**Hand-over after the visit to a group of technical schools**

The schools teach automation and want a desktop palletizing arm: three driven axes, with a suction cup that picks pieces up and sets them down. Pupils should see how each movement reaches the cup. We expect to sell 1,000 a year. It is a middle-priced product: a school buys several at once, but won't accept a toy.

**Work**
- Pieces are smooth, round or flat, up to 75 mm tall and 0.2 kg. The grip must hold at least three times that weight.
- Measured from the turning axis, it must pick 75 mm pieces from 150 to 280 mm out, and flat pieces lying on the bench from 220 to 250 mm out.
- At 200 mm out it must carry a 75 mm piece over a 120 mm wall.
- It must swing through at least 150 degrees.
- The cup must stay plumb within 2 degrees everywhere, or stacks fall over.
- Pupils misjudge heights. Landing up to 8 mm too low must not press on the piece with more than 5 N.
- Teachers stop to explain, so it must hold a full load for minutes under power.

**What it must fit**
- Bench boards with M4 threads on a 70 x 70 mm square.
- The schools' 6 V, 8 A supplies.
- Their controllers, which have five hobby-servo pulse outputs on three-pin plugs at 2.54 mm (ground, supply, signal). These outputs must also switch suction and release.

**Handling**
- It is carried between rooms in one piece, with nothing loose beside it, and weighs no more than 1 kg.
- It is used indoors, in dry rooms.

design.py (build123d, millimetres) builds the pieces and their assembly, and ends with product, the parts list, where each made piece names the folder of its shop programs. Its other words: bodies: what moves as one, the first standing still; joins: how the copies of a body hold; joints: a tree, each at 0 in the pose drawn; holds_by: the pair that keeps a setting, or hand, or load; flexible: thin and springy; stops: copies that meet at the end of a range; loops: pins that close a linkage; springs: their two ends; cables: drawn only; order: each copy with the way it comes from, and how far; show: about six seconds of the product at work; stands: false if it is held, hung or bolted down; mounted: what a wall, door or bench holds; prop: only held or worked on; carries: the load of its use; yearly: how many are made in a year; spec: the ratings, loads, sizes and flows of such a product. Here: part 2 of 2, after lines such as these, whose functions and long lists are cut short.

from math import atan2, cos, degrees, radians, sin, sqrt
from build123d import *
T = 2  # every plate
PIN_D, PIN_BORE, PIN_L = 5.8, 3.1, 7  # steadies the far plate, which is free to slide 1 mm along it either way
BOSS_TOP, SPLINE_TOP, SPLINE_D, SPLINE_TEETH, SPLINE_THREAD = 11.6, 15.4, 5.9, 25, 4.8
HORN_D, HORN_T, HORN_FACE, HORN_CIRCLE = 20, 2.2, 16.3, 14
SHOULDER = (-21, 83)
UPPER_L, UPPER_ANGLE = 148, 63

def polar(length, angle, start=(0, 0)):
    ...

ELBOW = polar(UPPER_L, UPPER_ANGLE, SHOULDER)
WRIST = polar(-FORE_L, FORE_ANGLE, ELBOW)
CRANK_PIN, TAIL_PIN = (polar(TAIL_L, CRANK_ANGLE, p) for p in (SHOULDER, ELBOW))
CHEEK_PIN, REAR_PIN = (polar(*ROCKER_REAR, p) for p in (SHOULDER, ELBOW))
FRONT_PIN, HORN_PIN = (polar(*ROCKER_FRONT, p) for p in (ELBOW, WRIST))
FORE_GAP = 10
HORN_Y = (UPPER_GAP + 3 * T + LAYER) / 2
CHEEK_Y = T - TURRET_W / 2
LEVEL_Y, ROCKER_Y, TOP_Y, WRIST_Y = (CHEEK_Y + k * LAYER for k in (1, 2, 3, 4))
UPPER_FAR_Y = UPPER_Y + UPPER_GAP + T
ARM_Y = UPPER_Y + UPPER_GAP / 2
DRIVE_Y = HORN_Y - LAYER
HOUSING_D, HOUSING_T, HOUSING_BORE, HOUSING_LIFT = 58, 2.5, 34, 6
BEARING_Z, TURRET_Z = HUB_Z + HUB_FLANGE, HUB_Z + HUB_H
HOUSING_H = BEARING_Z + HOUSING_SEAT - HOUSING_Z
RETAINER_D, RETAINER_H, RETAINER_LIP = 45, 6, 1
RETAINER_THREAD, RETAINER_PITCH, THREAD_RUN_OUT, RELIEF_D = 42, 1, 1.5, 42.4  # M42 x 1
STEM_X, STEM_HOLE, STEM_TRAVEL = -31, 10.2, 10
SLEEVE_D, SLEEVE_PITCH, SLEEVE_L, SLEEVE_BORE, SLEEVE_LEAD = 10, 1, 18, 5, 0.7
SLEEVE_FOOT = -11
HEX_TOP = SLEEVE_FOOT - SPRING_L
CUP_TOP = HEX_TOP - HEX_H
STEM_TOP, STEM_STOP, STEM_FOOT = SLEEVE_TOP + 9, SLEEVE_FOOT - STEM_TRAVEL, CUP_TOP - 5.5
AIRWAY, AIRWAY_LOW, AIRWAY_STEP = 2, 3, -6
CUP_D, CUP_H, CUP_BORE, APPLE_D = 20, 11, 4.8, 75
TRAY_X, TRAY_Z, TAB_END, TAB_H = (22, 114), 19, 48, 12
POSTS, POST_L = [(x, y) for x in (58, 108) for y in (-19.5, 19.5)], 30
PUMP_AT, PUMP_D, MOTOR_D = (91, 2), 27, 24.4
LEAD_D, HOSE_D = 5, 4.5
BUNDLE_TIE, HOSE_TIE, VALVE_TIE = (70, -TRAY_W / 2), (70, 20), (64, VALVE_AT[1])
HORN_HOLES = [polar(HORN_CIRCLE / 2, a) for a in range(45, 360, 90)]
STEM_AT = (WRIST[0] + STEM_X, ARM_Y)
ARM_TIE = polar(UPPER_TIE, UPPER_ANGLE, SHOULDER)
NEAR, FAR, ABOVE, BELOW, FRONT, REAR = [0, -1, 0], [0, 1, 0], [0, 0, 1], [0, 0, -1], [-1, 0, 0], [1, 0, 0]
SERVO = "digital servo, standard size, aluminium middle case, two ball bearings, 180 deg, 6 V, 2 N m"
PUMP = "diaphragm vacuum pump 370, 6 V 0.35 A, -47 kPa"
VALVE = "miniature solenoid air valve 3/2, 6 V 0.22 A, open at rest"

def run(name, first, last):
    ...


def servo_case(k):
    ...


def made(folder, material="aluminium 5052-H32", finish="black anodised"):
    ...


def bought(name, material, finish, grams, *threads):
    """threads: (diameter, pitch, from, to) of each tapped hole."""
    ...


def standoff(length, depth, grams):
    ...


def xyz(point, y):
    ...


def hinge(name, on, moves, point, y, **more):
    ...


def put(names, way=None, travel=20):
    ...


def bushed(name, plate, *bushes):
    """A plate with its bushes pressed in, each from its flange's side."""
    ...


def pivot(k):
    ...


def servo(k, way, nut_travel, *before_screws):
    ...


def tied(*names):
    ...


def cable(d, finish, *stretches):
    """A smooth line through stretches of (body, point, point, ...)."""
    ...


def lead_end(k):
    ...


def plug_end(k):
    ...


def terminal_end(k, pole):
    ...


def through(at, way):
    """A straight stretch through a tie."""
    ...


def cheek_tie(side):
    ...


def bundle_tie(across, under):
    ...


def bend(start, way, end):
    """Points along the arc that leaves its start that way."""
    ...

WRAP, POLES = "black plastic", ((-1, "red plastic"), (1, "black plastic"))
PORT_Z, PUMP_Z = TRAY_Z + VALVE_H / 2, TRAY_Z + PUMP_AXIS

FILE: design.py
CABLES = [
    cable(LEAD_D, WRAP, ("base", *lead_end(0), (47, 13, 5), (55, 35, 7), (48, 49, 25), (39, 42, 39), (35, 0, 41), (32, -23, 38), (35, -30, 33), (44, -33, 22), (51, -29, 16),
                         *bundle_tie(0.5, 0.5), (82, -24, 14), (93, -35, 19), (95, -44, 33), (91, -36, 62), (88, -27, 85), (91, -14, 92), (94, 5, 84), *plug_end(0))),
    cable(LEAD_D, WRAP, ("turret", *lead_end(1), (-40, -50, 90), (-41, -33, 76), *cheek_tie(-1), (-32, -36, 44)),
          ("base", (-24, -49, 39), (-5, -74, 24), (30, -69, 11), (45, -51, 5), (60, -27, 9), *bundle_tie(0, 1.37), (84, -30, 10), (90, -37, 12), (98, -49, 33),
           (98, -35, 62), (97, -28, 84), (99, -12, 93), (100, 4, 86), *plug_end(1))),
    cable(LEAD_D, WRAP, ("turret", *lead_end(2), (-40, 50, 90), (-41, 33, 76), *cheek_tie(1), (-36, 34, 48)),
          ("base", (-13, 61, 42), (27, 39, 50), (39, 2, 51), (45, -23, 45), (48, -32, 30), (58, -30, 17), *bundle_tie(-0.5, 0.5), (89, -29, 21), (112, -28, 21),
           (135, -34, 38), (148, -26, 66), (139, -25, 81), (114, -13, 94), (107, 3, 87), *plug_end(2))),
    # silicone vacuum hose 2.5 x 4.5, from the stem between the plates to the valve, and on to the pump; tied to the arm, its loop swings with the turret
    # It bends on about twice its size, or wider, and runs over the elbow's axle, so that it slackens as the arm reaches out
    cable(HOSE_D, "black rubber", ("stem", (*STEM_AT, WRIST[1] + STEM_TOP), *bend((*STEM_AT, WRIST[1] + STEM_TOP + 0.5), ABOVE, (-121, ARM_Y, 225))),
          ("wrist", (-112, ARM_Y, 214)),
          ("forearm", (-84, ARM_Y, 211), (-66, ARM_Y, 203), (-45, ARM_Y, 204), (14, ARM_Y, 209), (28, ARM_Y, 211),
           *bend((36, ARM_Y, 218), xyz(polar(1, 50), 0), (52.5, ARM_Y, 208))),
          ("upper arm", (34, ARM_Y, 174), (26, ARM_Y, 161), *through(xyz(ARM_TIE, UPPER_FAR_Y - T - LEAD_D / 2), xyz(polar(-1, UPPER_ANGLE), 0)), (8, 1, 128), (16, ARM_Y, 117)),
          ("turret", (30, ARM_Y, 110), (41, ARM_Y, 94), (50, 0, 73), (66, 0, 65)),
          ("base", (91, 0, 72), (118, 6, 81), (126, 18, 89), (121, 31, 87), (113, 36, 72), (111, 46, 40), (88, 52, 28),
           (72, 36, 23), *through((*HOSE_TIE, TRAY_Z + LEAD_D / 2), NEAR), (71.5, 10.5, 24), (73, 3.5, PORT_Z), (73, 3, PORT_Z))),
    cable(HOSE_D, "black rubber", ("base", (73, -21, PORT_Z), *bend((73, -26.5, PORT_Z), NEAR, (91, -26.5, PUMP_Z)), (91, -26, PUMP_Z))),
    # valve and pump wires; the supply's lead and the controller's are the user's
    *[cable(1.3, finish, ("base", (54, -14.5, PORT_Z - pole), (52, -22, 27 - pole), (66, -31, 24 - pole), (112, -29, 26 - pole), (143, -16 - pole, 48), *terminal_end(0, -pole)))
      for pole, finish in POLES],
    *[cable(1.3, finish, ("base", (PUMP_AT[0] + 9 * pole, 41, PUMP_Z), (PUMP_AT[0] + 9 * pole + 2, 44, 36), (123, 34, 44 + 2 * pole), (147, 20 + pole, 52), *terminal_end(2, pole)))
      for pole, finish in POLES],
]

product = {
    "name": "Three-axis palletizing robot arm with suction cup",
    "yearly": 1000,
    "pieces": {
        "Base": made("base"), "Turret": made("turret"), "Wrist bracket": made("wrist"), "Pump tray": made("tray", "mild steel S235", "black paint"),
        "Near upper arm": made("upper_near"), "Far upper arm": made("upper_far"), "Forearm plate": made("forearm"),
        "Crank": made("crank"), "Drive rod": made("drive_rod"), "Levelling rod": made("level_rod"),
        "Top rod": made("top_rod"), "Rocker": made("rocker"),
        "Deck": made("deck", finish="white paint"),
        "Switch board": made("board", "FR4", "white plastic"),
        "Bearing housing": made("housing", "aluminium 6061-T6")
        | {"threads": [{"male": True, "d": RETAINER_THREAD, "pitch": RETAINER_PITCH, "from": [0, 0, HOUSING_H], "to": [0, 0, HOUSING_T + THREAD_RUN_OUT]}]},
        "Upper retainer": made("upper_retainer", "aluminium 6061-T6", "plain aluminium")
        | {"threads": [{"male": False, "d": RETAINER_THREAD, "pitch": RETAINER_PITCH, "from": [0, 0, 0], "to": [0, 0, RETAINER_H - RETAINER_LIP - THREAD_RUN_OUT]}]},
        "Hub": made("hub", "aluminium 6061-T6", "plain aluminium"),
        "Hub ring": made("hub_ring", "aluminium 6061-T6", "plain aluminium"),
        "Arm spacer": made("arm_spacer", "aluminium 6061-T6", "plain aluminium"),
        "Elbow collar": made("collar", "aluminium 6061-T6", "plain aluminium"),
        "Elbow axle": made("axle", "stainless steel 303", "stainless steel"),
        "Shoulder pin": made("shoulder_pin", "stainless steel 303", "stainless steel"),
        "Pivot cap": made("cap", "stainless steel 303", "stainless steel"),
        "Long cap": made("long_cap", "stainless steel 303", "stainless steel"),
        "Elbow cap": made("elbow_cap", "stainless steel 303", "stainless steel"),
        "Stem sleeve": made("sleeve", "brass C360", "nickel")
        | {"threads": [{"male": True, "d": SLEEVE_D, "pitch": SLEEVE_PITCH, "from": [0, 0, 0], "to": [0, 0, SLEEVE_L]}]},
        "Stem": made("stem", "brass C360", "nickel"),
        "Stem spring": made("spring", "stainless steel 304", "stainless steel"),
        "Servo top case": bought(SERVO, "pa6, glass-filled", "black plastic", 22),
        "Servo middle case": bought(SERVO, "aluminium", "#a8203c paint", 30),
        "Servo bottom case": bought(SERVO, "pa6, glass-filled", "#2c2e30 plastic", 6),
        "Servo lead": bought(SERVO, "copper wire in pvc", "orange plastic", 0.03),
        "Servo output": bought(SERVO, "brass", "brass", 1.2, (3, 0.5, [0, 0, SPLINE_TOP], [0, 0, SPLINE_TOP - SPLINE_THREAD])),
        "Horn": bought("servo disc horn, 25-tooth spline, 4 x M3 on 14", "aluminium", "plain aluminium", 2,
                       *[(3, 0.5, [*p, HORN_FACE], [*p, HORN_FACE - HORN_T]) for p in HORN_HOLES]),
        "Pump head": bought(PUMP, "ABS", "white plastic", 15), "Pump motor": bought(PUMP, "steel", "zinc steel", 45),
        "Pump pad": bought("self-adhesive EPDM foam pad 20 x 16 x 3", "foam", "black rubber", 0.15),
        "Valve frame": bought(VALVE, "steel", "zinc steel", 8),
        "Valve coil": bought(VALVE, "copper", "#23285a plastic", 7), "Valve head": bought(VALVE, "acetal", "white plastic", 1),
        "Suction cup": bought("push-on bellows suction cup 20 mm, 1.5 folds, silicone, 8.5 N at -47 kPa", "silicone rubber", "translucent white", 1.2),
        "Apple": bought("apple", "fruit", "#d9484a plastic", 200) | {"prop": True},
        "Bearing outer ring": {"bought": "BEARING 6805"}, "Bearing inner ring": {"bought": "BEARING 6805"},
        "Bush": bought("flanged plain bush 6 x 8 x 4, flange 12, plastic", "filled pa6 with solid lubricant", "dark grey plastic", 0.22),
        "Housing spacer": bought("aluminium round spacer M3 x 6, plain, outside 6", "aluminium", "black anodised", 0.33),
        "Spline spacer": bought("aluminium round spacer M3 x 2, plain, outside 6", "aluminium", "plain aluminium", 0.11),
        **{name: bought(f"cable tie 2.5 x {length}, nylon, 80 N", "pa66", "black plastic", 0.3) | {"flexible": True}
           for name, length in {"Lead tie": 100, "Bundle tie": 100, "Valve tie": 100, "Pump tie": 160}.items()},
        "Board spacer": bought("round spacer M3 x 5, bore 3.2, outside 6, nylon", "pa6", "natural white nylon", 0.12),
        "Tail washer": bought("penny washer M4, 16 x 2, stainless", "stainless steel 304", "stainless steel", 3),
        "Forearm standoff": standoff(FORE_GAP, 5, 1.76), "Deck post": standoff(POST_L, 8, 5.93),
        "Sleeve nut": bought("thin panel nut M10x1, hexagon 14, 3 thick, brass", "brass", "nickel", 2.5, (SLEEVE_D, SLEEVE_PITCH, [0, 0, 0], [0, 0, 3])),
        "Servo header": bought("servo header, 3 pins at 2.54 mm, 3 A", "brass pins in pbt", "yellow plastic", 0.15),
        "Servo plug": bought("servo plug, 3 sockets at 2.54 mm", "brass contacts in pa6", "black plastic", 0.4),
        "Stem clip": {"bought": "DIN6799 4"}, "Washer": {"bought": "ISO7089 M3"},
        # The retainer, and screws that take no nut, have thread lock
        "Spline screw": {"bought": "ISO4017 M3x8", "finish": "stainless steel"},
        **{name: {"bought": "ISO7380 M3x6", "finish": "blackened steel"} for name in ("Horn screw", "Arm screw", "Forearm screw")},
        **{name: {"bought": f"ISO7380 {size}", "finish": "stainless steel"} for name, size in {
            "Post screw": "M3x8", "Tray screw": "M3x10", "Ear screw": "M3x10", "Hub screw": "M3x10", "Pivot screw": "M3x12", "Tail screw": "M3x14",
            "Long cap screw": "M3x14", "Shoulder pin screw": "M3x14", "Board screw": "M3x14", "Housing screw": "M3x16", "Elbow screw": "M3x35"}.items()},
        **{name: {"bought": "ISO10511 M3"} for name in ("Nut", "Ear nut", "Housing nut", "Lock nut", "Elbow nut")},
    },

    "bodies": {
        "base": ["Base-1"],
        "turret": ["Turret-1", "Hub-1", "Hub ring-1", "Bearing inner ring-1", "Servo output-1", "Horn-1", "Bush-1", *run("Hub screw", 1, 4),
                   *servo_case(2), *servo_case(3), *run("Washer", 5, 12), *run("Ear screw", 5, 12), *run("Ear nut", 5, 12), *run("Lead tie", 1, 2)],
        "upper arm": ["Near upper arm-1", "Far upper arm-1", "Servo output-2", "Horn-2", "Spline spacer-1", "Spline screw-1", "Bush-6", "Lead tie-3", *run("Horn screw", 1, 4),
                      *run("Arm spacer", 1, 2), *run("Arm screw", 1, 4), "Elbow cap-1", "Elbow collar-1", "Elbow axle-1", "Elbow screw-1", "Elbow nut-1"],
        "crank": ["Crank-1", "Servo output-3", "Horn-3", *run("Horn screw", 5, 8), "Shoulder pin-1", "Shoulder pin screw-1", "Bush-11"],
        "drive rod": ["Drive rod-1", "Bush-12", "Pivot cap-5", "Pivot screw-5", "Lock nut-5"],
        "forearm": [*run("Forearm plate", 1, 2), *run("Forearm standoff", 1, 4), *run("Forearm screw", 1, 5), *run("Bush", 9, 10),
                    *run("Long cap", 1, 2), *run("Long cap screw", 1, 2), "Pivot cap-6", "Tail screw-1", "Tail washer-1"],
        "levelling rod": ["Levelling rod-1", "Bush-2", "Pivot cap-1", "Pivot screw-1", "Washer-13", "Lock nut-1"],
        "rocker": ["Rocker-1", "Bush-3", "Bush-5", "Pivot cap-2", "Pivot screw-2", "Washer-14", "Lock nut-2"],
        "top rod": ["Top rod-1", "Bush-4", "Pivot cap-3", "Pivot screw-3", "Washer-15", "Lock nut-3"],
        "wrist": ["Wrist bracket-1", *run("Bush", 7, 8), "Pivot cap-4", "Pivot screw-4", "Washer-16", "Lock nut-4", "Stem sleeve-1", *run("Sleeve nut", 1, 2), "Stem spring-1"],
        "stem": ["Stem-1", "Stem clip-1", "Suction cup-1", "Apple-1"],  # only the vacuum holds the apple
    },
    "joins": [
        *[[f"Bush-{k}", plate, "press"] for k, plate in enumerate(
            ["Turret-1", "Levelling rod-1", "Rocker-1", "Top rod-1", "Rocker-1", "Far upper arm-1", "Wrist bracket-1", "Wrist bracket-1",
             "Forearm plate-1", "Forearm plate-2", "Crank-1", "Drive rod-1"], 1)],
        ["Hub-1", "Bearing inner ring-1", "press"], ["Suction cup-1", "Stem-1", "press"], ["Pump pad-1", "Pump tray-1", "glue"],
        *[[tie, "Pump tray-1", "tie"] for tie in ("Pump tie-1", "Pump tie-2", "Valve tie-1", "Bundle tie-1", "Lead tie-4")],
        ["Pump tie-1", "Pump motor-1", "tie"], ["Pump tie-2", "Pump motor-1", "tie"], ["Valve tie-1", "Valve frame-1", "tie"],
        ["Lead tie-1", "Turret-1", "tie"], ["Lead tie-2", "Turret-1", "tie"], ["Lead tie-3", "Far upper arm-1", "tie"],
        *[[f"Servo header-{k}", "Switch board-1", "solder"] for k in range(1, 9)],
        *[[f"Servo plug-{k}", f"Servo header-{k}", "press"] for k in (1, 2, 3)],  # sprung contacts grip the pins
    ],

    # A servo holds its angle only under power, and the controller, not a stop, ends the three ranges
    "joints": [
        {"name": "yaw", "type": "hinge", "on": "base", "moves": "turret", "at": [0, 0, BEARING_Z], "axis": ABOVE, "range": [-90, 90],
         "holds_by": ["Servo top case-1", "Servo output-1"]},
        hinge("shoulder", "turret", "upper arm", SHOULDER, -HORN_Y, range=[-10, 85], holds_by=["Servo top case-2", "Servo output-2"]),
        # The crank moves at any shoulder angle, so long as it stays within -95 to +30 degrees of it and the cup above the bench
        hinge("crank", "turret", "crank", SHOULDER, HORN_Y, range=[-22, 70], after={"shoulder": 45}, holds_by=["Servo top case-3", "Servo output-3"]),
        hinge("elbow", "upper arm", "forearm", ELBOW, ARM_Y),
        hinge("crank pin", "crank", "drive rod", CRANK_PIN, DRIVE_Y),
        hinge("cheek pin", "turret", "levelling rod", CHEEK_PIN, CHEEK_Y),
        hinge("rocker", "upper arm", "rocker", ELBOW, ROCKER_Y),
        hinge("front pin", "rocker", "top rod", FRONT_PIN, ROCKER_Y),
        hinge("wrist", "forearm", "wrist", WRIST, ARM_Y),
        # The round stem can also swivel in its sleeve, as far as the hose lets it
        {"name": "stem", "type": "slide", "on": "wrist", "moves": "stem", "at": [*STEM_AT, WRIST[1]], "axis": ABOVE, "range": [0, STEM_TRAVEL]},
    ],
    "stops": [{"joint": "stem", "at": 0, "between": ["Stem clip-1", "Stem sleeve-1"]},
              {"joint": "stem", "at": STEM_TRAVEL, "between": ["Stem-1", "Stem sleeve-1"]}],
    "loops": [{"between": ["drive rod", "forearm"], "at": xyz(TAIL_PIN, DRIVE_Y), "axis": NEAR},
              {"between": ["levelling rod", "rocker"], "at": xyz(REAR_PIN, LEVEL_Y), "axis": NEAR},
              {"between": ["top rod", "wrist"], "at": xyz(HORN_PIN, TOP_Y), "axis": NEAR}],
    "springs": [{"copy": "Stem spring-1", "from": ["wrist", [*STEM_AT, WRIST[1] + SLEEVE_FOOT]], "to": ["stem", [*STEM_AT, WRIST[1] + HEX_TOP]]}],
    "cables": CABLES,
    "order": [
        put("Base-1"), *servo(1, BELOW, 30), put("Horn-1", ABOVE), put(run("Housing spacer", 1, 4), ABOVE),
        {"group": "hub", "steps": [put("Hub-1"), put(["Bearing inner ring-1", "Bearing outer ring-1"], ABOVE)]},
        {"group": "turntable", "steps": [put("Bearing housing-1"), put("@hub", ABOVE), put("Upper retainer-1", ABOVE)]},
        put("@turntable", ABOVE),  # the horn centres it on the servo, and only then is it screwed down
        put(run("Housing screw", 1, 4), ABOVE, 30), put(run("Housing nut", 1, 4), BELOW, 30), put("Hub ring-1", ABOVE),
        bushed("turret", "Turret-1", (1, FAR)), put("@turret", ABOVE), put(run("Hub screw", 1, 4), ABOVE, 80),
        *servo(3, FAR, 8),  # a jig in the near cheek's bush holds its spline while the ears are tightened
        {"group": "crank", "steps": [put("Crank-1"), put("Bush-11", NEAR), put("Horn-3", FAR), put(run("Horn screw", 5, 8), NEAR)]},
        {"put": ["@crank"], "path": [[0, -6, 0], [0, 0, 60]]},
        put("Shoulder pin-1", NEAR), put("Shoulder pin screw-1", NEAR, 45),  # through the near cheek's empty opening
        bushed("far plate", "Far upper arm-1", (6, NEAR)),
        {"group": "upper arm", "steps": [  # screwed up on a mandrel through horn and bush
            put("Near upper arm-1"), put("Horn-2", NEAR), put(run("Horn screw", 1, 4), FAR), put(run("Arm spacer", 1, 2), FAR),
            put(run("Arm screw", 1, 2), NEAR), put("@far plate", FAR), put(run("Arm screw", 3, 4), FAR)]},
        {"put": ["@upper arm"], "path": [[0, -PIN_L, 0], [0, 0, 60]]},
        # The arm centres the shoulder servo before its ears are screwed down; a 5.5 spanner turns the spline's screw from the side.
        *servo(2, NEAR, 6, *[{"put": [name], "path": [[0, out, 0], [-40, 0, 0]]} for name, out in (("Spline spacer-1", 2), ("Spline screw-1", 8.2))]),
        {"group": "forearm", "steps": [
            put("Forearm plate-1"), put("Bush-9", NEAR), put(run("Forearm standoff", 1, 3), FAR), put(run("Forearm screw", 1, 3), NEAR),
            put("Forearm plate-2", FAR), put("Bush-10", FAR), put(run("Forearm screw", 4, 5), FAR), put("Elbow axle-1", FAR)]},
        put("@forearm", ABOVE, 40), put("Elbow collar-1", NEAR),
        bushed("rocker", "Rocker-1", (3, FAR), (5, FAR)), put("@rocker", NEAR),
        put("Elbow cap-1", NEAR, 30), put("Elbow screw-1", NEAR, 45), put("Elbow nut-1", FAR),
        {"group": "wrist", "steps": [
            put("Wrist bracket-1"), put("Bush-7", NEAR), put("Bush-8", FAR), put("Stem sleeve-1", BELOW), put("Sleeve nut-1", BELOW),
            put("Sleeve nut-2", ABOVE, 40), put("Stem spring-1", BELOW), put("Stem-1", BELOW, 40), put("Stem clip-1", REAR)]},
        put("@wrist", FRONT, 30), put("Long cap-1", NEAR),
        put("Forearm standoff-4", ABOVE), put("Long cap screw-1", NEAR),  # the wrist's standoff slides in between the plates, and is screwed at once
        put("Long cap-2", FAR), put("Long cap screw-2", FAR),
        bushed("top rod", "Top rod-1", (4, FAR)), put("@top rod", ABOVE, 30), *pivot(3), *pivot(4),
        bushed("levelling rod", "Levelling rod-1", (2, FAR)), put("@levelling rod", REAR, 40), *pivot(1), *pivot(2),
        bushed("drive rod", "Drive rod-1", (12, NEAR)), put("@drive rod", REAR, 40),
        put("Pivot cap-5", FAR), put("Pivot screw-5", NEAR), put("Lock nut-5", FAR),
        put("Tail washer-1", ABOVE), put("Pivot cap-6", FAR), put("Tail screw-1", FAR),
        {"group": "air unit", "steps": [
            put("Pump tray-1"), put("Pump pad-1", ABOVE), put(["Pump head-1", "Pump motor-1"], ABOVE), tied(*run("Pump tie", 1, 2)),
            put(["Valve frame-1", "Valve coil-1", "Valve head-1"], ABOVE), tied("Valve tie-1"),
            put(run("Deck post", 1, 4), ABOVE), put(run("Post screw", 1, 4), BELOW)]},
        put("@air unit", REAR, 40), put(run("Tray screw", 1, 2), NEAR), put(run("Tray screw", 3, 4), FAR),
        put(run("Nut", 1, 2), FAR, 8), put(run("Nut", 3, 4), NEAR, 8),
        tied("Bundle tie-1", *run("Lead tie", 1, 4)), put("Deck-1", ABOVE), put(run("Post screw", 5, 8), ABOVE),
        put(run("Board spacer", 1, 4), ABOVE),
        {"group": "board", "steps": [put("Switch board-1"), put(run("Servo header", 1, 8), ABOVE)]}, put("@board", ABOVE),
        put(run("Board screw", 1, 4), ABOVE, 30), put(run("Nut", 5, 8), BELOW, 8), put(run("Servo plug", 1, 3), ABOVE),
        put("Suction cup-1", BELOW), put("Apple-1", BELOW),
    ],
    "show": [{"move": {"shoulder": 60, "crank": 30}, "seconds": 1.3}, {"move": {"shoulder": 10, "crank": -10}, "seconds": 1},
             {"move": {"yaw": 60}, "seconds": 1}, {"move": {"shoulder": 60, "crank": 30}, "seconds": 1.2},
             {"move": {"yaw": 0, "shoulder": 0, "crank": 0}, "seconds": 1.5}],
    "stands": False, "mounted": ["Base-1"],
    "carries": [{"on": ["Suction cup-1"], "newtons": 2}],
    "spec": {
        "volts": 6, "watts": 48,  # three servos starting together at 2.3 A each, with pump and valve, draw 7.5 A
        # Load and arm together ask less than a third of the stall torque, which is what a servo holds for long.
        "work": [{"drive": "crank", "by": "motor", "out": "crank", "travel": 92, "newtons": 410, "rated": 2000},
                 {"drive": "shoulder", "by": "motor", "out": "shoulder", "travel": 95, "newtons": 450, "rated": 2000}],
        "flows": [{"of": "air", "bar": -0.47, "in": [*STEM_AT, WRIST[1] + CUP_TOP - CUP_H + 3], "out": [*STEM_AT, WRIST[1] + STEM_TOP - 4], "bore": AIRWAY}],
    },
}
